Subject: Spraying drone for small and wet fields

Hello,

We spray rice, tea and hillside plots for growers whose ground is too wet or too steep for a tractor. We want our own multirotor spraying drone, 200 a year, for our crews and for resale.

It has to carry 20 litres (20 kg) of liquid and hover for 0.14 h, a little over 8 minutes, with the tank full, drawing no more than 7 kW. It must take the battery packs we already own: 51.8 V, 20 Ah, 116 wide x 200 long x 128 mm high, 6.3 kg, 300 A continuous and 500 A peak. Crews change them by hand between loads. We want full thrust of at least 1.7 times the loaded weight. If one motor stops, the aircraft should come down under control.

Spray rate is 4 l/min in total at 3 bar, with the liquid circuit good for 8 bar. From 1 m above the crop it should cover a strip at least 4 m wide.

Open, it may measure 2.8 m across the turning rotors and 1 m high. For the van, one person without tools must get it down to 1.3 m across. With a pack fitted and the tank empty it may weigh 30 kg, so that two people can carry it. We land on stubble, so leave 100 mm clear underneath.

It works in its own chemical mist, in dust and summer heat, and gets hosed down every evening. Plan on manoeuvres and landings at 2 g.

We understand you have the usual workshop for this trade, with sheet metal, printing, turning, welding, routing and milling, and outside suppliers for forgings, castings, rubber, extrusions, plastics mouldings, springs, gears and circuit boards.

Regards,
Field operations

## Design

**What it has to lift**

The working mass budget is 20 kg for the aircraft, 6.3 kg for the pack and 20 kg of liquid, 46.3 kg or 454 N. At 2 g each leg takes 454 x 2 / 4 = 227 N on landing. The liquid's head in a 300 mm tank at 2 g is 0.06 bar.

**Six rotors of 762 mm**

Four rotors would have the largest discs inside 2.8 m, but a four-rotor craft falls when one motor stops. Eight of the drives chosen here would add about 2 x 2.4 kg and bring the dry aircraft to 31.1 kg, over the limit. Smaller drives would win some of that back, but leave two more arms to fold. Six it is. With one motor dead and its opposite idling, four still give 4 x 150 = 600 N.

The rotors stand 850 mm from the centre and from each other. With 762 mm discs that leaves 88 mm between tips and 2,462 mm overall. Going to the 2.8 m limit would allow 875 mm discs and about 13% less ideal hover power. The outer arm would then bend over twice as far under the same thrust, so I stay smaller.

Each rotor carries 76 N in hover, and the ideal power for six is about 3.7 kW. The 7 kW allowance therefore needs 53% overall efficiency. At 3,000 rpm and 78% motor efficiency, torque is 7,000 / 6 x 0.78 / 314 = 2.9 N m, against a direct-drive outrunner rated at 3.4 and 7 peak. Full thrust of 150 N draws 57 A a motor, or 57 x 51.8 x 0.78 / 440 = 5.2 N m, for seconds only. Two 6901 bearings carry each 12 mm shaft.

The blades are moulded in PA6-GF30, and each pulls about 2.2 kN at 4,200 rpm (68 g at 170 mm). They hang on 8 mm shoulder screws held at both ends, at 2,200 / (2 x 50) = 22 MPa shear, and swing back for transport. Their nylon eyes, wet and warm, still have to be worked out.

**An arm that folds sideways**

Folding the arms down would swing the nozzles, 346 mm below the arm, inward from a hinge 409 mm out. They would reach 63 mm from the centre, inside the tank. So the arms fold level through 110 degrees, like a pinwheel, to about 1,130 mm across.

A latch beside the hinge would leave thrust on the pin. Instead a hand-turned sleeve works as a union nut and draws two socket faces together over an M52 x 1.5 thread. With 15 N m by hand and friction of 0.1, it pulls 15 / 0.0055 = 2.7 kN. Full thrust bends the joint with 150 x 0.447 = 67 N m. If the sleeve bridged all of that, its fluted wall would see 23 MPa, plus 11 MPa from the pull. A polyurethane bush round the 5 mm pin keeps the pin out of the load path and holds a folded arm where it is left.

The inner arm changes from a square root with four bosses to a round spigot and has a hollow pilot for the hose. At 1,200 a year that suits an investment casting in A356, machined only where it fits. It is weakest where it becomes round, 245 mm from the centre: 150 x 0.605 = 91 N m on a 40 mm tube with 2.2 mm wall, 39 MPa.

The outer arm is a 40 x 36 phenolic laminate tube. It saves about 0.9 kg over six aluminium ones and sees 150 x 0.38 / 2,161 mm³ = 26 MPa. The price is stiffness: at 7 GPa it bends about 9 mm at full thrust.

**A hub that works as a box**

Two routed 3 mm laminate plates, 54 mm apart, hold each root with eight M5 screws. The root moment of 110 N m becomes 1.9 kN in each plate, or 480 N a screw and 32 MPa bearing pressure. The board between them takes 135 A in hover and 6 x 57 = 342 A at full thrust. A vacuum-formed ASA canopy, foam tape, rubber collars and close grommets are meant to keep the mist out.

**Liquid low, pack on top**

The tank hangs between the four legs, with the pack on a bed in its top. A pack under the tank would need longer legs and would sit under the drips. Rotational moulding in HDPE suits a 200-a-year hollow hull; it asks for round edges and an even wall. Brass-threaded bosses are spun into the wall, so no screw passes through it.

A bought diaphragm pump, rated for 5 l/min and 8 bar, hangs under the tail. A separate spray boom would be one more thing to fold. The tips hang instead from the side and tail arms, four size 025 flat fans at 1 l/min each. The outer ones are 1.7 m apart, so 110 degree fans reach 1.7 + 2 x tan 55° = 4.56 m from 1 m up.

**Legs that cannot spread**

The legs are 22 x 18 laminate tubes leaning out 15.5 degrees. Unbraced, a 2 g landing would bend them to about 71 MPa at the sockets. Side braces and one cross brace, 107 mm above the skids along the leg, take the spreading force. At 57 mm they would hold the feet closer, but the cross brace's tees would clear the ground by only 59 mm, 41 mm too little. Below the braces each leg sees 227 x sin 15.5° x 107 / 577 mm³ = 11 MPa. Moulded tee halves join the tubes; at 4,000 a year they earn a tool.

**Leads, hoses and the pack's plug**

Power and signal leads run inside all six arms and an 8 mm hose inside four, with a slack coil on each side of the fold. The cable way is set off from the pin, so the hose folds on a 26 mm bend. The arms have no fuses, since a blown one would stop a rotor in flight. Pulling the pack's plug is the only isolation. That takes hands in among live rotors, so the pilot's radio needs a stop that holds all six motor controllers off, on a line of its own, until everyone is clear. A lost signal or a broken wire must not set it off in flight. How the line tells a stop from a chafed wire, and how the crew sees that it holds before they reach in, has to be worked out.

**Building and servicing it**

Posts, leg sockets and power board go on the lower plate first, then the finished arms, which plug in, then the upper plate. Legs, the tank with its pump, braces and skids follow, then hoses, nozzles, canopy and propellers. The arm plugs are reached through the upper plate's opening once canopy and deck are off. Once a drive is unscrewed from its clamp and lamp bracket, and its floor from the housing, the motor controller comes down on that floor with its plug still made.

**Check against the brief**

The model that follows still lacks the tank ribs, sleeve catches and motor stop called for here; all three hold up its release.

- 20 litres: met, with air space: about 13 litres fit below the hull's widest line and 13 above it.
- Hover for 0.14 h at 7 kW: 51.8 x 20 / 7,000 = 0.148 h. That leaves 5% in the pack, but 7 kW isn't shown: the rotors must reach 0.53 / 0.78 = 68%, to be measured. The flight controller is set to land it on a larger reserve, 20% to begin with and then what tests show. On that reserve 7 kW lasts only 0.148 x 0.8 = 0.118 h, a miss; to keep 0.14 h, hover must draw no more than 51.8 x 20 x 0.8 / 0.14 = 5,920 W, which takes more than larger discs (875 mm ones leave 7,000 x 762 / 875 = 6,096 W): mass or losses must fall too, with arm stiffness, motor torque and folded width worked out again.
- Owned pack, changed by hand: it fits at its stated size, with one strap and one plug, but has only 1 mm of play lengthwise; to be tested with used packs.
- Thrust of 1.7 times the weight: 900 / 454 = 1.98 calculated; to be tested.
- One motor out: enough lift, but little control of heading, and four motors at 5.2 x 114 / 150 = 4.0 N m, over their rated 3.4. A landing mode that copes with both has to be worked out, then tested.
- 4 l/min at 3 bar, circuit for 8 bar: the pump is rated for 5 l/min and 8 bar, the tips are sized for 1 l/min each, and pressure hoses and push-in fittings are rated for 10 bar when cool; their rating in summer heat has to be checked, and the whole tested assembled.
- 4 m strip: 4.56 m by geometry; downwash to be tested.
- 2.8 m open, 1 m high: met, 2,462 and 889 mm.
- 1.3 m folded, one person, no tools: met on size, about 1,130 mm; whether wet hands can give the sleeves 15 N m is to be tested; if not, their rings must grow.
- 30 kg dry with pack: 26.3 kg by budget; to be weighed.
- 100 mm clearance: met. There are 176 mm under the flow meter, 110 mm under the cross brace and 18 + 107 x cos 15.5° - 14 = 107 mm under its tees, or 100 mm with the skids' 7 mm foam pressed flat. Only the legs, the tees on them and the skids reach lower.
- 2 g: not shown. The legs' 11 MPa leaves out their peg holes and a landing on one skid. These, and the tank's clamps and bosses at (20 + 6.3) x 9.81 x 2 / 4 = 129 N each or more, have to be worked out, then landing tested.
- Mist, dust, heat and hosing: open. The vented motors need sealed bearings, which aren't specified yet; then to be tested.
- 200 a year: the processes suit it; not costed.

Weak spots I accept, except the sleeves without catches, the tank without ribs and full thrust without a time limit:

- The laminate arms are soft. With nearly 2 kg at the end they swing at about 15 Hz, which the flight controller must tolerate. The sockets would take a stiffer 40 x 36 tube.
- The fold's faces start to part underneath at about 2.7 kN x 8 mm = 22 N m. Hover, less the outer arm's own 19 N, already gives (76 - 19) x 0.447 = 25 N m. The sleeve then carries the rest, so its thread and lip need a wear test. Each sleeve also needs a hand-released spring catch against turning back, or one that works loose could let its arm fold in flight. Its notches have to be worked out: each sleeve comes tight at its own angle, and turned back by one of its ring's eight scallops it would already be 1.5 / 8 = 0.19 mm slack.
- Full thrust exceeds the continuous ratings of the pack (300 A) and its plug (250 A), though not their peaks. Their makers must say for how long, and the flight controller must keep within it.
- The tank has no baffles. Half full, its load could surge and tip the aircraft, so the hull needs moulded-in ribs; their depth has to be found by test, and they take some air space.
- Each arm needs its neighbour swung 60 degrees before it folds fully, so all six go in by stages.

design.py (build123d, millimetres) builds the pieces and their assembly, and ends with product, the parts list, where each made piece names the folder of its shop programs. Its other words: bodies: what moves as one, the first standing still; joins: how the copies of a body hold; joints: a tree, each at 0 in the pose drawn; stops: copies that meet at the end of a range; couples: gears, screws, belts and cables; cables: drawn only; order: each copy with the way it comes from, and how far; show: about six seconds of the product at work; carries: the load of its use; yearly: how many are made in a year; spec: the ratings, loads, sizes and flows of such a product; drives: what moves each axis; tools: tool points with their payload; balances: it walks, flies, swims or balances. Part 1 of 4:

FILE: design.py
"""Six-rotor crop sprayer with a 20 litre tank. The nose points to +y; arm 1 lies along +x."""

from bisect import bisect
from functools import cache
from math import acos, atan2, cos, degrees, hypot, pi, radians, sin, tan

from build123d import *


# ---------------------------------------------------------------- layout
ARM_Z = 743  # arm axes over the floor
ROTOR_R = 850
ARM_COUNT = 6
ARM_STEP = 360 / ARM_COUNT
SPRAY_ARMS = (0, 3, 4, 5)  # the side and tail arms carry nozzles
TAIL_ARMS = (4, 5)  # green lamps; the others are red
HOLDER_ANGLES = (90, 147, 28, 72, 100, 62)
BLADE_LAGS = ((3, -4), (6, -6), (-4, 6), (-3, 4), (-6, 7), (0, 1))  # each blade from its holder's line
VALVE_ANGLES = (0, 180, 225, 255)  # from +x, the way each nozzle's check valve is turned on its stem, in steps of 15
VOLTS, PEAK_AMPS = 51.8, 57  # 14 cells; each motor at full thrust
CLEAR = {3: 3.4, 4: 4.5, 5: 5.5, 6: 6.6}  # ISO 273 clearance holes
PITCH = {3: 0.5, 4: 0.7, 5: 0.8, 6: 1.0, 8: 1.25}
LEAD_IN = 0.5
TAP_DEPTH = {3: 11, 4: 13, 5: 14}  # of blind holes

# ---------------------------------------------------------------- hub
HUB_SIDES = 12
HUB_APOTHEM = 153
HUB_GAP = 54  # between the plates
PLATE_T = 3
PLATE_CORNER = 8
UPPER_APOTHEM, OPENING_APOTHEM = 144, 66
DECK_L, DECK_W, DECK_T = 160, 72, 2
DECK_HOLES = [(x, y) for x in (73, -73) for y in (28, -28)]
SPACER_D, SPACER_H = 6, 10
CANOPY_WALL, CANOPY_EDGE, CANOPY_DRAFT, CANOPY_GAP = 2.1, 6, 3, 1.4
CANOPY_SEAL_W, CANOPY_SEAL_T = 6, 2  # foam under the canopy's rim
SKIRT_H, SHOULDER_H, SHOULDER_APOTHEM = 82, 102, 98
RIDGE_H, RIDGE_HALF_W, RIDGE_HALF_L, RIDGE_SLOPE = 112, 72, 66, 60
NOTCH_W, NOTCH_H = 58, 58
STATUS_LAMP_Z, TAPE_T, SEAL_T = 30, 0.17, 0.8
POST_FACES = ((30, -1), (150, 1), (210, -1), (330, 1))  # canopy face, and the side of its middle
POST_R, POST_SIDE, POST_BACK, POST_T, POST_SCREW_Z = 138, 28, 6, 8, 12
ROOT_SCREW_R, ROOT_SCREW_Y = (104, 136), 27.5
SIGNAL_D, POWER_D, GROMMET_WALL, GLAND_HOLE = 3, 5, 2.5, 16.2  # each lead has a grommet that fits it
SIGNAL_GROMMETS = [(-80, -42), (-80, -55), (80, -42), (-80, 42), (0, -140)]  # pump, flow meter, lamp, antenna, battery
PUMP_GROMMET = (-80, -28)
GLANDS, BATTERY_WIRE_D = [(-16, -128), (16, -128)], 8  # they take the plug's pull off the board
BOARD_APOTHEM, BOARD_T, BOARD_HOLE, BOARD_HOLE_R = 58, 2, 3.2, 56
BOARD_HOLES = [(BOARD_HOLE_R * cos(radians(a)), BOARD_HOLE_R * sin(radians(a))) for a, _ in POST_FACES]
BATTERY_PADS, BATTERY_WIRE_HOLE = [(-12, -22), (12, -22)], 7  # plus, minus
SENSOR_D, SENSOR_BORE, SENSOR_H = 26, 16, 10  # the current sensor, round the plus lead
AUX_SOCKETS = [(-16, 20), (16, 20)]  # pump, power module
XT60_W, XT60_H, XT60_L, XT60_PITCH, XT60_HOLE = 15.6, 8.2, 18, 7.2, 2.7  # Amass XT60
XT60_PIN_R = BOARD_APOTHEM - XT60_L + 2.5
HOSE_HOLE_R, HOSE_HOLE, PILOT_D, PILOT_HOLE, PILOT_PAD_D = 126, 12, 16, 16.1, 21  # a hollow pilot under each arm's root
PILOT_BUSH_L = 9
HOSE_TEES = [(0, -47, 90), (HOSE_HOLE_R / 2, -47, 180), (-HOSE_HOLE_R / 2, -47, 0)]  # place, and way of the branch
HOSE_TEE_REACH, HOSE_TEE_EAR, HOSE_TEE_EAR_H, HOSE_TEE_DROP = 21, 11, 12, 26
HOSE_TEE_SPACER = HOSE_TEE_DROP - HOSE_TEE_EAR_H / 2
MAST_AT, MAST_SCREW_X = (-164, 46), 4.5
MAST_D, MAST_H, MAST_BASE_D, MAST_BASE_H = 12, 128, 16, 14
MAST_SEAT, ANTENNA_NECK_D, ANTENNA_NECK_L, ANTENNA_SEAT, ANTENNA_SCREW_Z = 8.1, 16, 8, 2, -4
MAST_TUBE_D, MAST_TUBE_WALL, MAST_TUBE_L, MAST_TUBE_IN = 8, 1.5, 124, 88  # wall and depth in the foot
ANTENNA_D, ANTENNA_H = 55, 11

# ---------------------------------------------------------------- arms
TUBE_D, TUBE_WALL, TUBE_SEAT = 40, 2, 40.1  # stock tube 40 x 36
ROOT_R, ROOT_SQUARE, ROOT_CORNER, ROOT_WALL = 96, 46, 6, 2.2
ROOT_BOSS_D, ROOT_BOSS_FOOT, ROOT_SEAL_T = 10, (14, 19), 5
ROOT_LEAD_Z, ROOT_SIGNAL = -11, (9, 2)  # where the leads pass the root's seal
FLARE_R = (165, 245)  # the square root runs out into the round tube
ROOT_COLLAR_R, ROOT_COLLAR_T, RUBBER_GRIP = 147, 8, 0.6
FOLD_R, FOLD_Y, FOLD_ANGLE = 409, 16, 110  # the pin lies under the sleeve
KNUCKLE_R, PIN_D, PIN_L, TONGUE_T, FORK_GAP = 5.5, 5, 28, 18, 18.1
PIN_SEAT, BUSH_EYE = 4.98, 7.5  # the pin is tight in the fork; in the tongue's eye an 8 mm friction bush is squeezed on it
FRICTION_BUSH_L = 16.2  # 13 long when free, it lengthens under the squeeze and stays inside the eye
BUTT_R = FOLD_R - KNUCKLE_R
SOCKET_D, SOCKET_HEAD_D = 45, 48.4
CABLE_BORE, CABLE_BORE_Y, PILOT_BORE = 28, -4, 18  # set off away from the pin, so that the hose folds on a wide bend
INNER_SOCKET_L, INNER_HEAD_L, INNER_SEAT_X = 73, 9, 8
OUTER_SOCKET_L, OUTER_SEAT_X, NOTCH_X, NOTCH_Y, NOTCH_CORNER = 65, 21, 18, 10.2, 3.5
SOCKET_SLIT, SOCKET_SLIT_L = 2, 20
SOCKET_FLAT_X, SOCKET_FLAT_L, SOCKET_FLAT_DEPTH, SOCKET_FLAT_END = -36, 26, 0.9, 5
STOP_DEPTH = 4  # of the fork's slot, on whose edge the folded tongue stops
SLEEVE_L, SLEEVE_D, SLEEVE_RING_D, SLEEVE_RING_L = 50, 54, 60, 14
SLEEVE_BORE, SLEEVE_LIP_BORE, SLEEVE_LIP_L = 48.5, 45.2, 4
SLEEVE_X = -INNER_HEAD_L - SLEEVE_LIP_L
LOCK_THREAD, LOCK_PITCH, LOCK_THREAD_L, LOCK_RELIEF_D, LOCK_RELIEF_L = 52, 1.5, 10, 52.2, 3  # M52 x 1.5
LOCK_THREAD_X = (SLEEVE_X + SLEEVE_L - LOCK_THREAD_L, SLEEVE_X + SLEEVE_L)
O_RING_BORE, O_RING_CORD, O_RING_X, O_RING_GROOVE_D, O_RING_GROOVE_W = 45, 1.8, 20.5, 45.6, 2.4  # ISO 3601 45 x 1.8, squeezed 19%
FLUTES, FLUTE_D, FLUTE_DEPTH, FLUTE_L = 16, 8, 1.2, 30
SCALLOPS, SCALLOP_D, SCALLOP_DEPTH = 8, 16, 1.5
COLLAR_D, COLLAR_BORE, COLLAR_T, COLLAR_PAD, COLLAR_PAD_W = 51, 45.05, 8, 27.5, 8
COLLAR_EAR_W, COLLAR_EAR_Z, COLLAR_SCREW_Z, COLLAR_ROOT = 14, 33.5, 29.5, 2.2
COLLAR_X = (COLLAR_T / 2 - INNER_SOCKET_L, OUTER_SOCKET_L - COLLAR_T / 2)
PEG_HOLE = 3.2
SLEEVE_TRAVEL = INNER_SOCKET_L - COLLAR_T + SLEEVE_X
INNER_ARM_L, SPIGOT_L = BUTT_R - INNER_SEAT_X - ROOT_R, INNER_SOCKET_L - INNER_SEAT_X
OUTER_TUBE_R, OUTER_TUBE_L = BUTT_R + OUTER_SEAT_X, 467
HOSE_EXIT_R, HOSE_EXIT_D, HOSE_EXIT_BORE = 716, 16, 12
SLACK_R, SLACK_PITCH = 9.5, 80  # leads and hose lie coiled on both sides of the fold
SLACK_COILS = ((-178, 1.5), (68, 2.25))  # start from the butt face, and turns

# ---------------------------------------------------------------- pods, from where the rotor's axis meets the arm's
POD_X = (-40, 43)
POD_RING_D, POD_W, POD_TOP, POD_FLANGE_T = 47, 62, 24, 3
POD_EAR_W, POD_EAR_Z, POD_SLIT = 16, 40, 2
POD_SCREW_X, POD_SCREW_Z = (-32, 0, 33), -33
POD_NOTCH_X, POD_NOTCH_W, POD_NOTCH_Z, POD_WINDOW_L, POD_WINDOW_Z = 21, 5, -27, 18, 2
WIRE_HOLE_X, WIRE_HOLE_D, WIRE_BUSH_L, FLOOR_HOLE_D = -6, 18, 8, 21
DOWEL_X, DOWEL_D, DOWEL_L, DOWEL_SEAT, DOWEL_HOLE = 24, 4, 8, 3.98, 4.1  # sets the rotor upright on its tube
FLOOR_T = 1.5
DRAIN_D, DRAIN_X, DRAIN_Y = 5, -52, 24.5  # beside the controller, where the floor overhangs the clamp
HOUSING_X, HOUSING_H, HOUSING_CORNER, HOUSING_WALL, HOUSING_FRONT = -83, 29, 8, 3, 9
HUMP_L, HUMP_W, HUMP_H, HUMP_CHAMFER, HUMP_ROOM = 30, 56, 13, 6, (22, 36, 8)
HOUSING_SCREW_X, HOUSING_SCREW_Y, HOUSING_BOSS_D, POCKET_CORNER = (-70, -22, 22), 26.5, 9, 5.5
HOUSING_Z = POD_TOP + FLOOR_T
MOTOR_Z = HOUSING_Z + HOUSING_H
PHASE_HOLE_X, PHASE_HOLE_D, SHAFT_HOLE_D = 27, 10, 20
BASE_D, BASE_T, BASE_SHOULDER_D, BASE_SEAT_D, BASE_BORE = 90, 4, 45, 42, 20.5
BASE_VENTS, BASE_VENT_D, BASE_VENT_R, MOTOR_PCD = 8, 18, 32, 33
STATOR_D, STATOR_H, STATOR_Z, STATOR_SLOTS, WINDING_H = 83, 20, 8, 36, 3
BEARING_D, BEARING_BORE, BEARING_W, BEARING_RING_D, BEARING_SINK = 24, 12, 6, 15.8, 1  # 6901
BEARING_SEAT = 23.99  # 24 M7
BASE_H = STATOR_Z + STATOR_H
ROTOR_D, ROTOR_IRON_D, AIR_GAP, POLES = 97, 91, 0.5, 42
BELL_SPIGOT_H, BELL_SPIGOT_D, BELL_ROOM_D, BELL_HUB_D, BELL_NOSE_D = 3, 91.09, 86, 36, 15.5
BELL_RIM_H, BELL_CROWN_H, BELL_H, BELL_ROOF_Z = 11, 12.5, 16.5, 8  # over the stator's top
BELL_VENTS, BELL_VENT_W, BELL_VENT_Z = 16, 8, 6.5
SHAFT_JOURNAL, SHAFT_SEAT, SHAFT_HEAD_D, SHAFT_HEAD_H, SHAFT_PLAY, SHAFT_THREAD_L = 12.005, 12.04, 15.95, 3, 0.5, 14
SHAFT_WASHER_T, DISTANCE_BORE, DISTANCE_L = 2, 12.1, BASE_H - 2 * BEARING_W - BEARING_SINK
PIVOT_R, HOLDER_W, HOLDER_T, HOLDER_BLOCK_L, HOLDER_PILOT, HOLDER_PCD = 30, 28, 9, 30, 16, 25
HOLDER_SKIRT, HOLDER_RECESS_D, WAIST_D, WAIST_DEPTH = 3.5, 36.4, 12, 3.5  # the holder's ends hang down beside the bell's hub
CAP_T, CAP_HOLE = 4, 8
SHOULDER_D, SHOULDER_L, SHOULDER_THREAD, SHOULDER_THREAD_L, SHOULDER_NECK = 8, 16, 6, 11, (4.6, 2.6)  # ISO 7379 8 x 16
PIVOT_HOLE, BUSH_BORE, BLADE_HOLE = 8.02, 8.04, 10  # a wrapped bush 8 x 10 is pressed into the blade
WASHER_D, WASHER_T, DISC_SPRING, DISC_SPRING_H = 27, 0.8, (16, 8.2, 0.4), 0.6  # DIN 2093 C 16, free 0.9: 135 N
BLADE_ROOT_T, BLADE_ROOT_W, BLADE_NECK_L = 8, 29.6, 16
BLADE_HEEL = 14  # from the pivot to a flat on the root, which keeps the gate's vestige clear of the holder's block
BLADE_RIM, BLADE_RIB, BLADE_RIB_Y, BLADE_WEBS = 3.2, 2.8, 4.4, (3.3, 3.3, 3.3, 3.3, 3.4, 3.8, 7)  # root and neck are ribbed, to keep the walls mouldable
HOLDER_H = HOLDER_T + 2 * WASHER_T + BLADE_ROOT_T + DISC_SPRING_H
SHOULDER_Z = HOLDER_H + CAP_T - SHOULDER_L
BLADE_Z = HOLDER_T + WASHER_T + BLADE_ROOT_T / 2
BLADE_SWING = round(degrees(atan2(HOLDER_BLOCK_L, HOLDER_W) + acos(BLADE_ROOT_W / hypot(HOLDER_BLOCK_L, HOLDER_W))), 1)
BLADE_NOSE = 0.4  # leading and trailing edges are rounded off, no thinner than 1
# 30 x 11 inch; a pair lifts 79 N at 3,000 rpm and 158 N at 4,200, where a blade pulls with 2.2 kN.
BLADE_ROWS = [  # from the pivot: station, leading edge, trailing edge, pitch angle, thickness, camber in %, thickness at the edges
    (12, 13.5, -13.5, 0, 7.8, 0, 7), (22, 14, -14, 0, 7.6, 0, 5.6), (36, 16, -21, 10, 6.2, 1.5, 2.4), (54, 19, -31, 18, 4.5, 3, 1.2),
    (78, 21, -39, 20, 4.3, 4, 1), (112, 22, -38, 17.5, 4, 4.5, 1), (170, 21, -33, 12.5, 3.8, 4.5, 1), (240, 18, -27, 9.5, 3.2, 4.5, 1),
    (300, 15, -22, 8, 2.6, 4.5, 1), (335, 11, -19, 7, 2.1, 4.5, 1), (351, 3, -14, 6.5, 1.7, 4, 1)]
LAMP_PLATE_T, LAMP_PLATE_D, LAMP_NECK, LAMP_TAB, LAMP_SCREWS = 5, 49, (36, 51), (22, 42), (10, 41)
LAMP_SEAT_D, LAMP_SEAT_DEPTH, LAMP_HOLE_D = 44, 3.5, 28
GATE_RELIEF_D, GATE_RELIEF_Y = 10, -18  # a pocket 1 deep in the seat's wall, over the tab, takes the lens's gate vestige; sealant fills it
LAMP_BOARD_D, LAMP_BOARD_T, LAMP_PAD_Y = 43.6, 1.6, 2.5
LENS_D, LENS_H, LENS_SKIRT, LENS_WALL = 43.8, 20, 6, 2
MOUNT_D, MOUNT_T, MOUNT_SLEEVE_D, MOUNT_L, MOUNT_SEAT = 37, 7, 21, 68, 40
MOUNT_SCREWS = [(13.5, 4.5), (-13.5, -4.5)]  # one in each ear of the pod clamp
ROD_D, ROD_WALL, ROD_L, ROD_SEAT = 16, 1.5, 198, 16.1
NOZZLE_Z = -POD_EAR_Z - MOUNT_L + MOUNT_SEAT - ROD_L
NOZZLE_INLET, NOZZLE_BODY_L, NOZZLE_STEM_L, NOZZLE_CAP_L = (0, -17, 14), 34, 30, 32
STEM_SPIGOT_D, STEM_SPIGOT_L = 12, 8
STEM_D, STEM_BORE, BAYONET_D, BAYONET_Z, BAYONET_REACH = 16, 5, 4, 12, 10.5
TIP_SEAL_T, TIP_SEAT_Z, TIP_FLANGE_T, TIP_D, TIP_FLATS, TIP_END_Z = 3, -2.5, 2.5, 10, 8, -16  # from the stem's end

# ---------------------------------------------------------------- landing gear
LEG_D, LEG_WALL, LEG_SEAT, LEG_LEAN, LEG_X, LEG_Y = 22, 2, 22.1, 15.5, 116, 65
LEG_TOP_Z = ARM_Z - HUB_GAP / 2 - PLATE_T
FOAM_D, FOAM_L, SKID_L = 36, 130, 520
FOAM_WALL = (FOAM_D - LEG_D + RUBBER_GRIP) / 2
SKID_DROP = round((LEG_TOP_Z - FOAM_D / 2) / cos(radians(LEG_LEAN)), 2)  # along the leg
BRACE_DROP = SKID_DROP - 107  # leaves 107 under the cross brace's tees
LEG_SOCKET_D, LEG_SOCKET_L, LEG_FLANGE_Z, LEG_FLOOR_Z, LEG_SOCKET_HOLE, LEG_BOLT_Z = 28, 48, 8, 10, 14, -36
LEG_SCREWS, LEG_LOBE_R = [(-3, 19.5), (-3, -19.5), (-21, 0)], 7
LEG_L = round(SKID_DROP - LEG_FLOOR_Z - LEG_D / 2 - 0.5)
SIDE_BRACE_L = 2 * LEG_Y - LEG_D - 1
BRACE_X = LEG_X + BRACE_DROP * sin(radians(LEG_LEAN))
CROSS_BRACE_L = round(2 * BRACE_X - LEG_D - 1)
TEE_WALL, TEE_RUN, TEE_BRANCH, TEE_GAP, TEE_BOSS_AT, TEE_BOSS_D, TEE_BOSS_H, TEE_HOLES = 3, 44, 34, 0.8, 17.5, 9, (7, 10), (3.8, 2.9)
TEE_PEG_D, TEE_PEG_Y = 4, 25  # a peg enters the run, and another the branch
TEE_WEB_T, TEE_RIB_T, TEE_RIB_H = 3.2, 2.6, 6.2  # they tie each boss to run and branch

# ---------------------------------------------------------------- tank, from the middle of its bottom
TANK_Z = 235
TANK_WALL, TANK_EDGE, TANK_DRAFT = 3, 12, 2
TANK_H, TANK_BED_Z, TANK_PARTING, TANK_BED_HALF = 300, 270, 155, 68
LIQUID_Z = 125  # the middle of 20 litres
TANK_OFF_LEG, TANK_CLAMP_DROP = 28, 303  # the flank runs parallel to the legs
TANK_BILGE = [(100, 0), (146, 48)]
TANK_TAIL_Y, TANK_CHIN = -168, [(-165, 72), (-145, 0)]
TANK_NOSE_Y, TANK_KEEL_Y = 250, 35
TANK_PLAN = [(122, TANK_TAIL_Y), (176, -98), (176, 70), (66, TANK_NOSE_Y)]
FILLER_Y, FILLER_D, FILLER_H, FILLER_BORE, FILLER_PITCH = 178, 84, 26, 68, 4
OUTLET_D, OUTLET_H, OUTLET_BORE, OUTLET_PITCH = 40, 22, 24, 3
NECK_FLANGE, NECK_PILOT, GASKET_T = 7, 2.5, 2
INSERT_D, INSERT_L, INSERT_FLANGE, INSERT_FLANGE_D = 12, 12, 2, 20
TANK_CLAMP_T, TANK_CLAMP_D, TANK_CLAMP_FOOT, TANK_CLAMP_SCREW_Y, TANK_CLAMP_EAR = 14, 29, 6, 24, (14, 24, 19.5)
TRAY_W, TRAY_Y, TRAY_T, TRAY_LIP, TRAY_STOP, PAD_T = 122, (-142, 62), 1.5, 12, 26, 4
TRAY_STOP_W, TRAY_RELIEF, TRAY_CATCH = 80, 4, 8  # the side lips end short of the stops; the tail one stands 8 above the pad
TRAY_HOLES = [(x, y) for x in (40, -40) for y in (-112, 36)]
BATTERY_W, BATTERY_L, BATTERY_H, BATTERY_Y, BATTERY_END_L = 116, 200, 128, -40, 18
LEAD_D, LEAD_IN_CASE, LEAD_OUTLET = 13.6, 12, (-64, 94)  # the twin lead leaves the battery's side
TRAY_Z = TANK_BED_Z + INSERT_FLANGE
BATTERY_Z = TRAY_Z + TRAY_T + PAD_T
STRAP_Y, STRAP_W, STRAP_T = -66, 38, 1.5
ANCHOR_X, ANCHOR_W, ANCHOR_L, ANCHOR_T, ANCHOR_HOLES = 116, 13, 74, 3, (29, -29)
SHEET_T = 2
PUMP_Y, PUMP_DROP, PUMP_HALF_H, PUMP_PORT = -125, 5, 26, (38, -48, -14)
PUMP_SCREWS = [(x, y) for x in (30, -30) for y in (-6, 34)]
BRACKET_W, BRACKET_END_Y, BRACKET_EAR_X, BRACKET_EAR_W, BRACKET_EAR_L, BRACKET_HOLES = 84, -82, 32, 20, 60, (27, 50)
METER_AT, METER_REACH = (-92, -104, -47), 28
PLUG_AT, PLUG_SLANT, PLUG_HALF, PLUG_PIN = (62, -178, 614), 44, 60, 10  # the battery plug hangs on its leads
MAIN_HOSE, ARM_HOSE, NOZZLE_HOSE, PUSH_IN = (12, 8), (8, 5), (6, 4), 12  # outside and bore; depth in a push-in fitting
MAIN_BEND, ARM_BEND = 40, 26  # over three diameters of hose
UNION_REACH, RISER_UNION_AT, PUMP_PLUG_L = 21, (186, 0, 284), 44

ON_FLOOR = (Align.CENTER, Align.CENTER, Align.MIN)
HANGING = (Align.CENTER, Align.CENTER, Align.MAX)


# ================================================================ shared features
def polar(r, angle):
    return r * cos(radians(angle)), r * sin(radians(angle))


def facing(point, way):
    """A place whose z axis points along way."""
    return Plane(origin=point, z_dir=way).location


def across(x):
    return Plane.YZ.offset(x)


def outline(points, plane):
    """A closed section; a corner with a third number is chamfered by it."""
    corners = []
    for before, here, after in zip([points[-1], *points], points, [*points[1:], points[0]]):
        at = Vector(*here[:2])
        corners += [at + (Vector(*p[:2]) - at).normalized() * here[2] for p in (before, after)] if len(here) > 2 else [at]
    with BuildSketch(plane) as section:
        with BuildLine():
            Polyline(*corners, close=True)
        make_face()
    return section.sketch


def rod(d, start, end):
    """A round bar, or the room of a drilled hole, between two points."""
    run = Vector(end) - Vector(start)
    return Solid.make_cylinder(d / 2, run.length, Plane(origin=start, z_dir=run))


def facet(a, b, bearing):
    """The plane through the section line a-b (out, up), facing outward on that bearing."""
    out, up = b[1] - a[1], a[0] - b[0]
    return Plane(origin=(*polar(a[0], bearing), a[1]), z_dir=(*polar(out, bearing), up))


def faceted(facets, edge, wall=0):
    """The body inside some planes with all edges rounded; with wall, the room inside that body."""
    with BuildPart() as body:
        Box(1200, 1200, 1200)
        for plane in facets:
            split(bisect_by=plane.offset(-edge), keep=Keep.BOTTOM)
        offset(amount=edge - wall, kind=Kind.ARC)
    return body.part


def tube(d, wall, length):
    with BuildPart() as piece:
        with BuildSketch():
            Circle(d / 2)
            Circle(d / 2 - wall, mode=Mode.SUBTRACT)
        extrude(amount=length)
    return piece.part


def bent(points, thickness, width, plane):
    """Sheet bent along a line of points, inside radius one thickness; the points lie on the outside of the bends."""
    with BuildPart() as piece:
        with BuildSketch(plane):
            with BuildLine():
                FilletPolyline(*points, radius=2 * thickness)
                offset(amount=thickness, side=Side.LEFT, kind=Kind.INTERSECTION)
            make_face()
        extrude(amount=width / 2, both=True)
    return piece.part


def four_on(d):
    """A square of holes on a pitch circle."""
    return [polar(d / 2, 45 + 90 * k) for k in range(4)]


# ================================================================ hub
def root_screws():
    return [tuple(Vector(r, y).rotate(Axis.Z, k * ARM_STEP))[:2] for k in range(ARM_COUNT) for r in ROOT_SCREW_R for y in (ROOT_SCREW_Y, -ROOT_SCREW_Y)]


def post_holes():
    return [tuple(Vector(POST_R, side * POST_SIDE).rotate(Axis.Z, face))[:2] for face, side in POST_FACES]


def leg_screw_holes():
    return [(side * (LEG_X + x), end * LEG_Y + y) for side in (1, -1) for end in (1, -1) for x, y in LEG_SCREWS]


def hose_tee_holes():
    return [tuple(Vector(x, y) + Vector(HOSE_TEE_EAR, HOSE_TEE_EAR).rotate(Axis.Z, way))[:2] for x, y, way in HOSE_TEES]


def mast_holes():
    return [(MAST_AT[0] + side * MAST_SCREW_X, MAST_AT[1]) for side in (1, -1)]


def lower_plate_holes():
    """Diameter, and places."""
    return [(CLEAR[3], post_holes() + BOARD_HOLES + hose_tee_holes() + mast_holes()), (CLEAR[4], leg_screw_holes()), (CLEAR[5], root_screws()),
            (SIGNAL_D + 2 * GROMMET_WALL, SIGNAL_GROMMETS), (POWER_D + 2 * GROMMET_WALL, [PUMP_GROMMET]),
            (PILOT_HOLE, [polar(HOSE_HOLE_R, k * ARM_STEP) for k in range(ARM_COUNT)]), (GLAND_HOLE, GLANDS)]


def make_lower_plate():
    """Carries the legs, the power board and the hose tees"""
    with BuildPart() as plate:
        with BuildSketch() as sketch:
            RegularPolygon(HUB_APOTHEM, HUB_SIDES, major_radius=False, rotation=180 / HUB_SIDES)
            with Locations((MAST_AT[0] + MAST_D, MAST_AT[1])):
                SlotCenterToCenter(2 * MAST_D, 2 * MAST_D - 2)
            fillet([v for v in sketch.vertices() if hypot(v.X, v.Y) < HUB_APOTHEM + PLATE_CORNER and v.X > MAST_AT[0] + 2], PLATE_CORNER / 2)
        extrude(amount=PLATE_T)
        for d, spots in lower_plate_holes():
            with Locations(*spots):
                Hole(d / 2)
    return plate.part


def make_upper_plate():
    """The arm plugs are reached through its opening"""
    with BuildPart() as plate:
        with BuildSketch() as sketch:
            RegularPolygon(UPPER_APOTHEM, HUB_SIDES, major_radius=False, rotation=180 / HUB_SIDES)
            RegularPolygon(OPENING_APOTHEM, ARM_COUNT, major_radius=False, rotation=ARM_STEP / 2, mode=Mode.SUBTRACT)
            fillet(sketch.vertices(), PLATE_CORNER)
        extrude(amount=PLATE_T)
        for d, spots in ((CLEAR[5], root_screws()), (CLEAR[3], post_holes() + DECK_HOLES)):
            with Locations(*spots):
                Hole(d / 2)
    return plate.part


def make_deck():
    with BuildPart() as deck:
        with BuildSketch():
            RectangleRounded(DECK_L, DECK_W, PLATE_CORNER)
        extrude(amount=DECK_T)
        with Locations(*DECK_HOLES):
            Hole(CLEAR[3] / 2)
    return deck.part


def skirt(z, inset=0):
    """A point of the canopy's side: distance from the centre, and height."""
    return HUB_APOTHEM - inset - z * tan(radians(CANOPY_DRAFT)), z


@cache
def canopy_body(wall=0):
    """Twelve drafted sides, sloping shoulders and a fore-and-aft ridge; it runs on below the trim line."""
    bearings = [k * 360 / HUB_SIDES for k in range(HUB_SIDES)]
    level = lambda z, way: Plane(origin=(0, 0, z), z_dir=(0, 0, way))
    dome = [level(-40, -1), level(SHOULDER_H, 1), *(facet(skirt(0), skirt(SKIRT_H), b) for b in bearings),
            *(facet(skirt(SKIRT_H), (SHOULDER_APOTHEM, SHOULDER_H), b) for b in bearings)]
    ridge_foot = RIDGE_HALF_W + RIDGE_H / tan(radians(RIDGE_SLOPE)), 0
    ridge = [level(SKIRT_H / 2, -1), level(RIDGE_H, 1), *(facet(skirt(0, 8), skirt(SKIRT_H, 8), b) for b in bearings if b % 180),
             *(facet(ridge_foot, (RIDGE_HALF_W, RIDGE_H), b) for b in (0, 180)),
             *(facet(skirt(SKIRT_H, 1), (RIDGE_HALF_L, RIDGE_H), b) for b in (90, 270))]
    with BuildPart() as body:
        add(faceted(dome, CANOPY_EDGE, wall))
        add(faceted(ridge, CANOPY_EDGE, wall))
    return body.part


def canopy_screws():
    """Places on the canopy's outside, z pointing out."""
    out, z = skirt(POST_SCREW_Z)
    return [Rot(0, 0, face) * Pos(out, side * POST_SIDE, z) * Rot(0, 90 - CANOPY_DRAFT, 0) for face, side in POST_FACES]


def make_canopy():
    with BuildPart() as canopy:
        add(canopy_body())
        add(canopy_body(CANOPY_WALL), mode=Mode.SUBTRACT)
        split(bisect_by=Plane.XY.offset(CANOPY_GAP), keep=Keep.TOP)
        for k in range(ARM_COUNT):
            with BuildSketch(Plane(Rot(0, 0, k * ARM_STEP) * across(HUB_APOTHEM - 20).location)):
                Rectangle(NOTCH_W, 2 * NOTCH_H)
            extrude(amount=30, mode=Mode.SUBTRACT)
        with Locations(*canopy_screws()):
            Cylinder(CLEAR[3] / 2, 4 * CANOPY_WALL, mode=Mode.SUBTRACT)
    return canopy.part


def make_hub_post():
    """Spaces the plates and takes a canopy screw; its foot clears the canopy's seal"""
    reach = lambda z: (skirt(z, CANOPY_WALL)[0] - POST_R, z)
    with BuildPart() as post:
        extrude(outline([(-POST_BACK, 0), (*reach(0), CANOPY_SEAL_W), reach(HUB_GAP), (-POST_BACK, HUB_GAP)], Plane.XZ), POST_T / 2, both=True)
        with Locations(facing((0, 0, 0), (0, 0, -1)), Pos(0, 0, HUB_GAP)):
            Hole(1.5, TAP_DEPTH[3])
        with Locations(Pos(skirt(POST_SCREW_Z)[0] - POST_R, 0, POST_SCREW_Z) * Rot(0, 90 - CANOPY_DRAFT, 0)):
            Hole(1.5, TAP_DEPTH[3])
    return post.part


def make_canopy_seal():
    """Foam tape on the lower plate's edge, from one root collar to the next; the canopy's rim presses on it"""
    with BuildPart() as seal:
        with BuildSketch():
            for apothem, mode in ((HUB_APOTHEM, Mode.ADD), (HUB_APOTHEM - CANOPY_SEAL_W, Mode.SUBTRACT)):
                RegularPolygon(apothem, HUB_SIDES, major_radius=False, rotation=180 / HUB_SIDES, mode=mode)
            for turn, side in ((0, Align.MIN), (ARM_STEP, Align.MAX)):
                with Locations(Rot(0, 0, turn) * Pos(0, NOTCH_W / 2 if side == Align.MIN else -NOTCH_W / 2)):
                    Rectangle(2 * HUB_APOTHEM, HUB_APOTHEM, align=(Align.MIN, side), mode=Mode.INTERSECT)
        extrude(amount=CANOPY_SEAL_T)
    return seal.part


def make_root_seal():
    """Bonded on the arm's mouth, it shuts the arm off from the hub; a cable tie behind it takes the pull of the leads"""
    with BuildPart() as seal:
        with BuildSketch():
            RectangleRounded(ROOT_SQUARE, ROOT_SQUARE, ROOT_CORNER)
            with Locations((0, ROOT_LEAD_Z)):
                SlotCenterToCenter(POWER_D, POWER_D, mode=Mode.SUBTRACT)
            with Locations(ROOT_SIGNAL):
                Circle(SIGNAL_D / 2, mode=Mode.SUBTRACT)
        extrude(amount=ROOT_SEAL_T)
    return seal.part


def make_root_collar():
    """Rubber frame that closes the canopy's notch round the arm."""
    with BuildPart() as collar:
        with BuildSketch():
            with Locations((0, -HUB_GAP / 2)):
                RectangleRounded(NOTCH_W, NOTCH_H, 1, align=(Align.CENTER, Align.MIN))
            RectangleRounded(ROOT_SQUARE - RUBBER_GRIP, ROOT_SQUARE - RUBBER_GRIP, ROOT_CORNER, mode=Mode.SUBTRACT)
        extrude(amount=ROOT_COLLAR_T)
    return collar.part


def make_power_board():
    """Heavy copper distribution board"""
    with BuildPart() as board:
        with BuildSketch():
            RegularPolygon(BOARD_APOTHEM, ARM_COUNT, major_radius=False, rotation=ARM_STEP / 2)
        extrude(amount=BOARD_T)
        with Locations(*BOARD_HOLES):
            Hole(BOARD_HOLE / 2)
        with Locations(*BATTERY_PADS):
            Hole(BATTERY_WIRE_HOLE / 2)
        with PolarLocations(XT60_PIN_R, ARM_COUNT):
            with GridLocations(0, XT60_PITCH, 1, 2):
                Hole(XT60_HOLE / 2)
    return board.part


def make_mast_foot():
    """Two screws from below hold it and keep it from turning."""
    with BuildPart() as foot:
        revolve(outline([(0, 0), (MAST_BASE_D / 2, 0, 0.3), (MAST_BASE_D / 2, MAST_BASE_H), (MAST_D / 2, MAST_BASE_H + 4), (MAST_D / 2, MAST_H - 12),
                         (MAST_D / 2 - 1, MAST_H), (MAST_SEAT / 2, MAST_H), (MAST_SEAT / 2, MAST_H - MAST_TUBE_IN), (0, MAST_H - MAST_TUBE_IN)], Plane.XZ), Axis.Z)
        with GridLocations(2 * MAST_SCREW_X, 0, 2, 1):
            Cylinder(1.5, TAP_DEPTH[3], align=ON_FLOOR, mode=Mode.SUBTRACT)
    return foot.part


MAST_CROSS_Z = MAST_TUBE_L - ANTENNA_SEAT + ANTENNA_SCREW_Z


def make_mast_tube():
    """A cross screw keys the antenna on it, so that the compass faces the nose."""
    with BuildPart() as piece:
        add(tube(MAST_TUBE_D, MAST_TUBE_WALL, MAST_TUBE_L))
        add(rod(PEG_HOLE, (0, -MAST_TUBE_D, MAST_CROSS_Z), (0, MAST_TUBE_D, MAST_CROSS_Z)), mode=Mode.SUBTRACT)
    return piece.part


# ================================================================ arms
def flare(square, corner, round_d):
    """From the square root to the round tube."""
    with BuildPart() as piece:
        with BuildSketch(across(FLARE_R[0] - ROOT_R)):
            RectangleRounded(square, square, corner)
        with BuildSketch(across(FLARE_R[1] - ROOT_R)):
            with BuildLine():
                for k in range(4):
                    CenterArc((0, 0), round_d / 2, 90 * k - 30, 60)
                    CenterArc((0, 0), round_d / 2, 90 * k + 30, 30)
            make_face()
        loft(ruled=True)
    return piece.part


def root_bosses():
    return [(r - ROOT_R, side * ROOT_SCREW_Y) for r in ROOT_SCREW_R for side in (1, -1)]


@cache
def inner_arm_body(stock=0):
    """The outside of the inner arm, from its root at x = 0; with stock, as it is cast."""
    pilot, foot = HOSE_HOLE_R - ROOT_R, -HUB_GAP / 2
    with BuildPart() as body:
        with BuildSketch(across(0)):
            RectangleRounded(ROOT_SQUARE, ROOT_SQUARE, ROOT_CORNER)
        extrude(amount=FLARE_R[0] - ROOT_R)
        add(flare(ROOT_SQUARE, ROOT_CORNER, TUBE_D))
        add(rod(TUBE_D, (FLARE_R[1] - ROOT_R, 0, 0), (INNER_ARM_L, 0, 0)))
        if stock:
            add(rod(TUBE_D + 2 * stock, (INNER_ARM_L - SPIGOT_L, 0, 0), (INNER_ARM_L + stock, 0, 0)))
        for x, y in root_bosses():
            with BuildSketch():
                with Locations((x, y)):
                    Circle(ROOT_BOSS_D / 2)
                with Locations((x, y / ROOT_SCREW_Y * (ROOT_BOSS_FOOT[1] + 0.5))):
                    Rectangle(ROOT_BOSS_FOOT[0], 1)
                make_hull()
            extrude(amount=HUB_GAP / 2 + stock, both=True)
        add(rod(PILOT_PAD_D, (pilot, 0, 0), (pilot, 0, foot - stock)))
        add(rod(PILOT_D + 2 * stock, (pilot, 0, 0), (pilot, 0, foot - PLATE_T - stock)))
    return body.part


@cache
def inner_arm_room():
    """The room inside, which narrows from the root to the tip."""
    mouth, corner, bore = ROOT_SQUARE - 2 * ROOT_WALL, ROOT_CORNER - ROOT_WALL, TUBE_D - 2 * ROOT_WALL
    with BuildPart() as room:
        with BuildSketch(across(0)):
            RectangleRounded(mouth, mouth, corner)
        extrude(amount=FLARE_R[0] - ROOT_R)
        add(flare(mouth, corner, bore))
        add(rod(bore, (FLARE_R[1] - ROOT_R, 0, 0), (INNER_ARM_L + 2, 0, 0)))
    return room.part


def make_inner_arm():
    """Square at the root, where four bosses are screwed to both plates, and round at the fold. The hollow pilot locates it, lets the hose in and drains it."""
    peg, pilot, foot, c = BUTT_R + COLLAR_X[0] - ROOT_R, HOSE_HOLE_R - ROOT_R, -HUB_GAP / 2 - PLATE_T, LEAD_IN
    with BuildPart() as arm:
        add(inner_arm_body())
        chamfer(arm.edges().filter_by(GeomType.CIRCLE).group_by(Axis.X)[-1], c)
        add(inner_arm_room(), mode=Mode.SUBTRACT)
        add(rod(PEG_HOLE, (peg, -TUBE_D, 0), (peg, TUBE_D, 0)), mode=Mode.SUBTRACT)
        add(rod(HOSE_HOLE, (pilot, 0, 0), (pilot, 0, foot)), mode=Mode.SUBTRACT)
        chamfer(arm.edges().group_by(Axis.Z)[0], c)
        for x, y in root_bosses():
            for end in (1, -1):
                add(rod(5, (x, y, end * HUB_GAP / 2), (x, y, end * (HUB_GAP / 2 - TAP_DEPTH[5]))), mode=Mode.SUBTRACT)
    return arm.part


def socket_slit(end):
    """The slit under a socket's mouth, which lets its collar squeeze the tube."""
    with BuildPart() as slit:
        with BuildSketch(Plane.XY.offset(-SOCKET_D)):
            with Locations((end, 0)):
                SlotOverall(2 * SOCKET_SLIT_L, SOCKET_SLIT)
        extrude(amount=SOCKET_D)
    return slit.part


def cable_bore(way):
    """The passage through a socket's web, from its butt face along +x or -x, with a bevelled mouth."""
    with BuildPart() as bore:
        with Locations(facing((0, CABLE_BORE_Y, 0), (way, 0, 0))):
            Cylinder(CABLE_BORE / 2, OUTER_SEAT_X, align=ON_FLOOR)
            Cone(CABLE_BORE / 2 + 1, CABLE_BORE / 2, 1, align=ON_FLOOR)
    return bore.part


def make_inner_socket():
    """The fork of the fold; the sleeve's lip pulls on the back of its head. Its butt face is x = 0."""
    c, mouth, reach = LEAD_IN, -INNER_SOCKET_L, 2 * KNUCKLE_R + 1
    with BuildPart() as socket:
        revolve(outline([(reach, 0), (reach, SOCKET_HEAD_D / 2), (-INNER_HEAD_L, SOCKET_HEAD_D / 2, 0.2), (-INNER_HEAD_L, SOCKET_D / 2),
                         (mouth, SOCKET_D / 2, c), (mouth, TUBE_SEAT / 2, c), (-INNER_SEAT_X, TUBE_SEAT / 2), (-INNER_SEAT_X, 0)], Plane.XY), Axis.X)
        with BuildSketch(Plane.YZ):  # all but the lugs is cut back to the butt face
            Circle(SOCKET_D)
            with Locations((FOLD_Y, 0)):
                Rectangle(2 * KNUCKLE_R, PIN_L, mode=Mode.SUBTRACT)
        extrude(amount=reach, mode=Mode.SUBTRACT)
        with BuildSketch():
            with Locations((KNUCKLE_R, FOLD_Y)):
                Rectangle(reach, 2 * reach, align=(Align.MIN, Align.CENTER))
                Circle(KNUCKLE_R, mode=Mode.SUBTRACT)
        extrude(amount=PIN_L, both=True, mode=Mode.SUBTRACT)
        add(cable_bore(-1), mode=Mode.SUBTRACT)
        with Locations((-STOP_DEPTH, 0, 0)):  # the tongue meets this slot's floor when the arm is folded
            Box(SOCKET_D, SOCKET_D, FORK_GAP, align=(Align.MIN, Align.MIN, Align.CENTER), mode=Mode.SUBTRACT)
        with Locations((KNUCKLE_R, FOLD_Y, 0)):
            Cylinder(PIN_SEAT / 2, SOCKET_D, mode=Mode.SUBTRACT)
        with BuildSketch():  # a shallow flat on each side
            with Locations((SOCKET_FLAT_X, 0)):
                with GridLocations(0, SOCKET_D + 2 * (SOCKET_FLAT_END - SOCKET_FLAT_DEPTH), 1, 2):
                    SlotCenterToCenter(SOCKET_FLAT_L - SOCKET_FLAT_END, 2 * SOCKET_FLAT_END)
        extrude(amount=SOCKET_D / 2, both=True, mode=Mode.SUBTRACT)
        add(socket_slit(mouth), mode=Mode.SUBTRACT)
        add(rod(PEG_HOLE, (COLLAR_X[0], -SOCKET_D, 0), (COLLAR_X[0], SOCKET_D, 0)), mode=Mode.SUBTRACT)
    return socket.part


def make_outer_socket():
    """The tongue of the fold, with the sleeve's thread and the groove of its friction ring. Its butt face is x = 0."""
    c, mouth, head, (start, end) = LEAD_IN, OUTER_SOCKET_L, SOCKET_HEAD_D / 2, LOCK_THREAD_X
    near, far = O_RING_X - O_RING_GROOVE_W / 2, O_RING_X + O_RING_GROOVE_W / 2
    with BuildPart() as socket:
        revolve(outline([(0, 0), (0, head, c), (near, head), (near, O_RING_GROOVE_D / 2), (far, O_RING_GROOVE_D / 2), (far, head), (start, head),
                         (start, LOCK_THREAD / 2, 1), (end, LOCK_THREAD / 2, 1), (end, SOCKET_D / 2), (mouth, SOCKET_D / 2, c), (mouth, TUBE_SEAT / 2, c),
                         (OUTER_SEAT_X, TUBE_SEAT / 2), (OUTER_SEAT_X, 0)], Plane.XY), Axis.X)
        add(cable_bore(1), mode=Mode.SUBTRACT)
        for side in (1, -1):  # room for the fork's lugs
            with BuildSketch(Plane.XY.offset(side * TONGUE_T / 2)):
                with Locations((NOTCH_X, NOTCH_Y)):
                    RectangleRounded(SOCKET_D, SOCKET_D, NOTCH_CORNER, align=(Align.MAX, Align.MIN))
            extrude(amount=side * SOCKET_D, mode=Mode.SUBTRACT)
        with BuildSketch():  # the tongue's round end and flat back
            with Locations((NOTCH_X, FOLD_Y + KNUCKLE_R)):
                RectangleRounded(SOCKET_D, SOCKET_D, NOTCH_CORNER, align=(Align.MAX, Align.MIN))
            with Locations((KNUCKLE_R, FOLD_Y)):
                Rectangle(2 * KNUCKLE_R, 2 * KNUCKLE_R, align=(Align.MAX, Align.MIN))
                Circle(KNUCKLE_R, mode=Mode.SUBTRACT)
        extrude(amount=TONGUE_T, both=True, mode=Mode.SUBTRACT)
        with Locations((KNUCKLE_R, FOLD_Y, 0)):
            Cylinder(BUSH_EYE / 2, SOCKET_D, mode=Mode.SUBTRACT)
        add(socket_slit(mouth), mode=Mode.SUBTRACT)
        add(rod(PEG_HOLE, (COLLAR_X[1], -SOCKET_D, 0), (COLLAR_X[1], SOCKET_D, 0)), mode=Mode.SUBTRACT)
    return socket.part


def make_lock_sleeve():
    """A union nut over both heads of the fold: its lip lies behind the inner head and its thread draws the outer socket in, butt face on butt face."""
    ring, thread = SLEEVE_L - SLEEVE_RING_L, SLEEVE_L - LOCK_THREAD_L
    relief = thread - LOCK_RELIEF_L
    with BuildPart() as sleeve:
        revolve(outline([(0, SLEEVE_LIP_BORE / 2), (0, SLEEVE_D / 2, 1), (ring - 3, SLEEVE_D / 2), (ring, SLEEVE_RING_D / 2), (SLEEVE_L, SLEEVE_RING_D / 2, 1),
                         (SLEEVE_L, LOCK_THREAD / 2), (thread, LOCK_THREAD / 2), (thread, LOCK_RELIEF_D / 2), (relief, LOCK_RELIEF_D / 2),
                         (relief, SLEEVE_BORE / 2, 1), (SLEEVE_LIP_L, SLEEVE_BORE / 2), (SLEEVE_LIP_L, SLEEVE_LIP_BORE / 2, 0.4)], Plane.XY), Axis.X)
        with BuildSketch(Plane.YZ):
            with PolarLocations(SLEEVE_D / 2 - FLUTE_DEPTH + FLUTE_D / 2, FLUTES):
                Circle(FLUTE_D / 2)
        extrude(amount=FLUTE_L, mode=Mode.SUBTRACT)
        with BuildSketch(across(ring - 3)):
            with PolarLocations(SLEEVE_RING_D / 2 - SCALLOP_DEPTH + SCALLOP_D / 2, SCALLOPS):
                Circle(SCALLOP_D / 2)
        extrude(amount=SLEEVE_L, mode=Mode.SUBTRACT)
    return sleeve.part


def make_tube_collar():
    """Squeezes a socket on its tube; two side screws pin the three together."""
    with BuildPart() as collar:
        with BuildSketch() as sketch:
            Circle(COLLAR_D / 2)
            Rectangle(2 * COLLAR_PAD, COLLAR_PAD_W)
            Rectangle(COLLAR_EAR_W, COLLAR_EAR_Z, align=(Align.CENTER, Align.MAX))
            fillet([v for v in sketch.vertices() if abs(hypot(v.X, v.Y) - COLLAR_D / 2) < 0.01], COLLAR_ROOT)
            Circle(COLLAR_BORE / 2, mode=Mode.SUBTRACT)
            Rectangle(SOCKET_SLIT, COLLAR_D, align=(Align.CENTER, Align.MAX), mode=Mode.SUBTRACT)
        extrude(amount=COLLAR_T / 2, both=True)
        add(rod(3, (-COLLAR_D, 0, 0), (COLLAR_D, 0, 0)), mode=Mode.SUBTRACT)
        add(rod(3, (0, -COLLAR_SCREW_Z, 0), (COLLAR_D, -COLLAR_SCREW_Z, 0)), mode=Mode.SUBTRACT)
        add(rod(CLEAR[3], (0, -COLLAR_SCREW_Z, 0), (-COLLAR_D, -COLLAR_SCREW_Z, 0)), mode=Mode.SUBTRACT)
    return collar.part


def outer_tube_holes():
    """Station, way out of the tube, and diameter."""
    peg = BUTT_R + COLLAR_X[1] - OUTER_TUBE_R
    return [(peg, (0, 1, 0), PEG_HOLE), (peg, (0, -1, 0), PEG_HOLE), (HOSE_EXIT_R - OUTER_TUBE_R, (0, 0, -1), HOSE_EXIT_D),
            (ROTOR_R + WIRE_HOLE_X - OUTER_TUBE_R, (0, 0, 1), WIRE_HOLE_D), (ROTOR_R + DOWEL_X - OUTER_TUBE_R, (0, 0, 1), DOWEL_HOLE)]


def make_outer_tube():
    with BuildPart() as piece:
        with BuildSketch(Plane.YZ):
            Circle(TUBE_D / 2)
            Circle(TUBE_D / 2 - TUBE_WALL, mode=Mode.SUBTRACT)
        extrude(amount=OUTER_TUBE_L)
        for x, way, d in outer_tube_holes():
            add(rod(d, (x, 0, 0), Vector(x, 0, 0) + Vector(way) * TUBE_D), mode=Mode.SUBTRACT)
    return piece.part


# ================================================================ pods
def pod_clamp_section():
    """The extruded profile: a slit ring for the 40 mm arm tube, with a flange above and two ears below."""
    with BuildSketch() as section:
        Circle(POD_RING_D / 2)
        with Locations((0, POD_TOP)):
            Rectangle(POD_W, POD_FLANGE_T, align=(Align.CENTER, Align.MAX))
        Rectangle(POD_EAR_W, POD_EAR_Z, align=(Align.CENTER, Align.MAX))
        fillet([v for v in section.vertices() if abs(hypot(v.X, v.Y) - POD_RING_D / 2) < 0.01 and abs(v.Y) > 1], 1.5)
        fillet([v for v in section.vertices() if abs(v.X) > POD_W / 2 - 0.01 or v.Y < 0.01 - POD_EAR_Z], 0.8)
        Circle(TUBE_SEAT / 2, mode=Mode.SUBTRACT)
        Rectangle(POD_SLIT, POD_W, align=(Align.CENTER, Align.MAX), mode=Mode.SUBTRACT)
    return section.sketch

def make_pod_clamp():
    with BuildPart() as clamp:
        extrude(across(POD_X[0]) * pod_clamp_section(), POD_X[1] - POD_X[0])
        with BuildSketch(Plane.XZ):
            for x in (POD_NOTCH_X, -POD_NOTCH_X):
                with Locations((x, -POD_EAR_Z)):
                    SlotOverall(2 * (POD_EAR_Z + POD_NOTCH_Z), POD_NOTCH_W, rotation=90)
                with Locations((x, POD_WINDOW_Z)):
                    SlotOverall(POD_WINDOW_L, POD_NOTCH_W, rotation=90)
        extrude(amount=POD_W, both=True, mode=Mode.SUBTRACT)
        for x in POD_SCREW_X:
            add(rod(4, (x, 0, POD_SCREW_Z), (x, POD_W, POD_SCREW_Z)), mode=Mode.SUBTRACT)
            add(rod(CLEAR[4], (x, 0, POD_SCREW_Z), (x, -POD_W, POD_SCREW_Z)), mode=Mode.SUBTRACT)
        with Locations(*((x, side * HOUSING_SCREW_Y, POD_TOP) for x in HOUSING_SCREW_X[1:] for side in (1, -1))):
            Hole(CLEAR[3] / 2, 2 * POD_FLANGE_T)
        with Locations((WIRE_HOLE_X, 0, POD_TOP)):
            Hole(WIRE_HOLE_D / 2, POD_TOP)
        with Locations((DOWEL_X, 0, POD_TOP)):
            Hole(DOWEL_SEAT / 2, POD_TOP)
        with Locations(*(facing((x, y, -POD_EAR_Z), (0, 0, -1)) for x, y in MOUNT_SCREWS)):
            Hole(1.5, TAP_DEPTH[3] + 1)
    return clamp.part


def housing_screws():
    return [(x, side * HOUSING_SCREW_Y) for x in HOUSING_SCREW_X for side in (1, -1)]


def housing_plan():
    with BuildSketch() as plan:
        with Locations((HOUSING_X, 0)):
            RectangleRounded(POD_X[1] - HOUSING_X, POD_W, HOUSING_CORNER, align=(Align.MIN, Align.CENTER))
    return plan.sketch


def make_pod_floor():
    """Closes the controller's housing and carries its heat to the clamp; two drains let out the water that follows the motor's leads in."""
    with BuildPart() as floor:
        extrude(housing_plan(), FLOOR_T)
        with Locations(*housing_screws()):
            Hole(CLEAR[3] / 2)
        with Locations((WIRE_HOLE_X, 0)):
            Hole(FLOOR_HOLE_D / 2)
        with Locations((DRAIN_X, DRAIN_Y), (DRAIN_X, -DRAIN_Y)):
            Hole(DRAIN_D / 2)
    return floor.part


def make_controller_housing():
    """Open below; the motor stands on its roof, and the hump covers the capacitors."""
    inside = POD_X[1] - HOUSING_FRONT - HOUSING_X - HOUSING_WALL
    with BuildPart() as housing:
        extrude(housing_plan(), HOUSING_H)
        with BuildSketch():
            with Locations((HOUSING_X, 0)):
                RectangleRounded(HUMP_L, HUMP_W, HOUSING_CORNER, align=(Align.MIN, Align.CENTER))
        extrude(amount=HOUSING_H + HUMP_H)
        chamfer(housing.edges().group_by(Axis.Z)[-1], HUMP_CHAMFER)
        with BuildSketch() as pocket:
            with Locations((HOUSING_X + HOUSING_WALL, 0)):
                Rectangle(inside, POD_W - 2 * HOUSING_WALL, align=(Align.MIN, Align.CENTER))
            with Locations(*((x, y * POD_W / 2 / HOUSING_SCREW_Y) for x, y in housing_screws()[2:4])):
                SlotOverall(2 * HOUSING_BOSS_D, HOUSING_BOSS_D + 5, rotation=90, mode=Mode.SUBTRACT)
            for x, ends in ((HOUSING_SCREW_X[0] + HOUSING_BOSS_D / 2, Align.MAX), (HOUSING_SCREW_X[2] - HOUSING_BOSS_D / 2, Align.MIN)):
                with Locations((x, POD_W / 2), (x, -POD_W / 2)):
                    RectangleRounded(HUMP_L, 2 * HOUSING_BOSS_D, 1, align=(ends, Align.CENTER), mode=Mode.SUBTRACT)
            offset(amount=-POCKET_CORNER)
            offset(amount=POCKET_CORNER)
        extrude(amount=HOUSING_H - HOUSING_WALL, mode=Mode.SUBTRACT)
        with BuildSketch():
            with Locations((HOUSING_X + HUMP_L / 2, 0)):
                RectangleRounded(*HUMP_ROOM[:2], POCKET_CORNER)
        extrude(amount=HOUSING_H + HUMP_ROOM[2], mode=Mode.SUBTRACT)
        with Locations(*(facing((x, y, 0), (0, 0, -1)) for x, y in housing_screws())):
            Hole(1.5, TAP_DEPTH[3])
        with Locations((0, 0, HOUSING_H)):
            Hole(SHAFT_HOLE_D / 2, 2 * HOUSING_WALL)
            with Locations(*four_on(MOTOR_PCD)):
                Hole(CLEAR[4] / 2, 2 * HOUSING_WALL)
            with Locations((PHASE_HOLE_X, 0)):
                Hole(PHASE_HOLE_D / 2, 2 * HOUSING_WALL)
        with Locations(*(facing((POD_X[1], side * LAMP_SCREWS[0], LAMP_SCREWS[1] - HOUSING_Z), (1, 0, 0)) for side in (1, -1))):
            Hole(1.5, HOUSING_FRONT + 1)
    return housing.part


def make_motor_base():
    """Carries the stator outside and two 6901 bearings inside."""
    c, seat = LEAD_IN, BEARING_SEAT / 2
    with BuildPart() as base:
        revolve(outline([(seat, 0, c), (BASE_D / 2, 0, c), (BASE_D / 2, BASE_T, c), (BASE_SHOULDER_D / 2, BASE_T), (BASE_SHOULDER_D / 2, STATOR_Z),
                         (BASE_SEAT_D / 2, STATOR_Z), (BASE_SEAT_D / 2, BASE_H, c), (seat, BASE_H, c), (seat, BASE_H - BEARING_W),
                         (BASE_BORE / 2, BASE_H - BEARING_W),
                         (BASE_BORE / 2, BEARING_SINK + BEARING_W), (seat, BEARING_SINK + BEARING_W)], Plane.XZ), Axis.Z)
        with PolarLocations(BASE_VENT_R, BASE_VENTS):
            Cylinder(BASE_VENT_D / 2, BASE_T, align=ON_FLOOR, mode=Mode.SUBTRACT)
        with Locations(*four_on(MOTOR_PCD)):
            Cylinder(2, TAP_DEPTH[4], align=ON_FLOOR, mode=Mode.SUBTRACT)
    return base.part


def make_distance_sleeve():
    """As long as the base's shoulder, so that the shaft's screw clamps the inner rings and not the balls"""
    with BuildPart() as sleeve:
        revolve(outline([(DISTANCE_BORE / 2, 0), (BELL_NOSE_D / 2, 0), (BELL_NOSE_D / 2, DISTANCE_L), (DISTANCE_BORE / 2, DISTANCE_L, 0.3)], Plane.XZ), Axis.Z)
    return sleeve.part


def make_bell():
    """The rotor's cap; its slotted rim throws the cooling air out."""
    c = LEAD_IN
    with BuildPart() as bell:
        revolve(outline([(BEARING_BORE / 2, 0), (BELL_NOSE_D / 2, 0), (BELL_NOSE_D / 2, BELL_SPIGOT_H), (BELL_HUB_D / 2, BELL_SPIGOT_H),
                         (BELL_HUB_D / 2, BELL_ROOF_Z),
                         (BELL_ROOM_D / 2, BELL_ROOF_Z), (BELL_ROOM_D / 2, 0), (BELL_SPIGOT_D / 2, 0, c), (BELL_SPIGOT_D / 2, BELL_SPIGOT_H),
                         (ROTOR_D / 2, BELL_SPIGOT_H),
                         (ROTOR_D / 2, BELL_RIM_H, 1), (BELL_HUB_D / 2, BELL_CROWN_H), (BELL_HUB_D / 2, BELL_H, c), (BEARING_BORE / 2, BELL_H, c)], Plane.XZ),
                Axis.Z)
        with PolarLocations(ROTOR_IRON_D / 2, BELL_VENTS):
            Box(2 * BELL_VENT_W, BELL_VENT_W, BELL_VENT_Z, align=ON_FLOOR, mode=Mode.SUBTRACT)
        with Locations(*four_on(HOLDER_PCD)):
            Hole(1.5)
    return bell.part


def make_motor_shaft():
    """Its head takes the bell's thrust and centres the blade holder"""
    c, foot, top = LEAD_IN, BEARING_SINK + SHAFT_PLAY, BASE_H + BELL_H
    with BuildPart() as shaft:
        revolve(outline([(2.5, foot), (SHAFT_JOURNAL / 2, foot, c), (SHAFT_JOURNAL / 2, BASE_H + 1), (SHAFT_SEAT / 2, BASE_H + 2), (SHAFT_SEAT / 2, top),
                         (SHAFT_HEAD_D / 2, top),
                         (SHAFT_HEAD_D / 2, top + SHAFT_HEAD_H, c), (0, top + SHAFT_HEAD_H), (0, foot + SHAFT_THREAD_L), (2.5, foot + SHAFT_THREAD_L)],
                        Plane.XZ), Axis.Z)
    return shaft.part


def holder_plate(bottom, top):
    """Waisted between its two pivots."""
    with BuildPart() as plate:
        with BuildSketch(Plane.XY.offset(bottom)):
            SlotCenterToCenter(2 * PIVOT_R, HOLDER_W)
            with GridLocations(0, HOLDER_W + WAIST_D - 2 * WAIST_DEPTH, 1, 2):
                Circle(WAIST_D / 2, mode=Mode.SUBTRACT)
        extrude(amount=top - bottom)
        with Locations(*four_on(HOLDER_PCD)):
            Hole(CLEAR[3] / 2)
    return plate.part
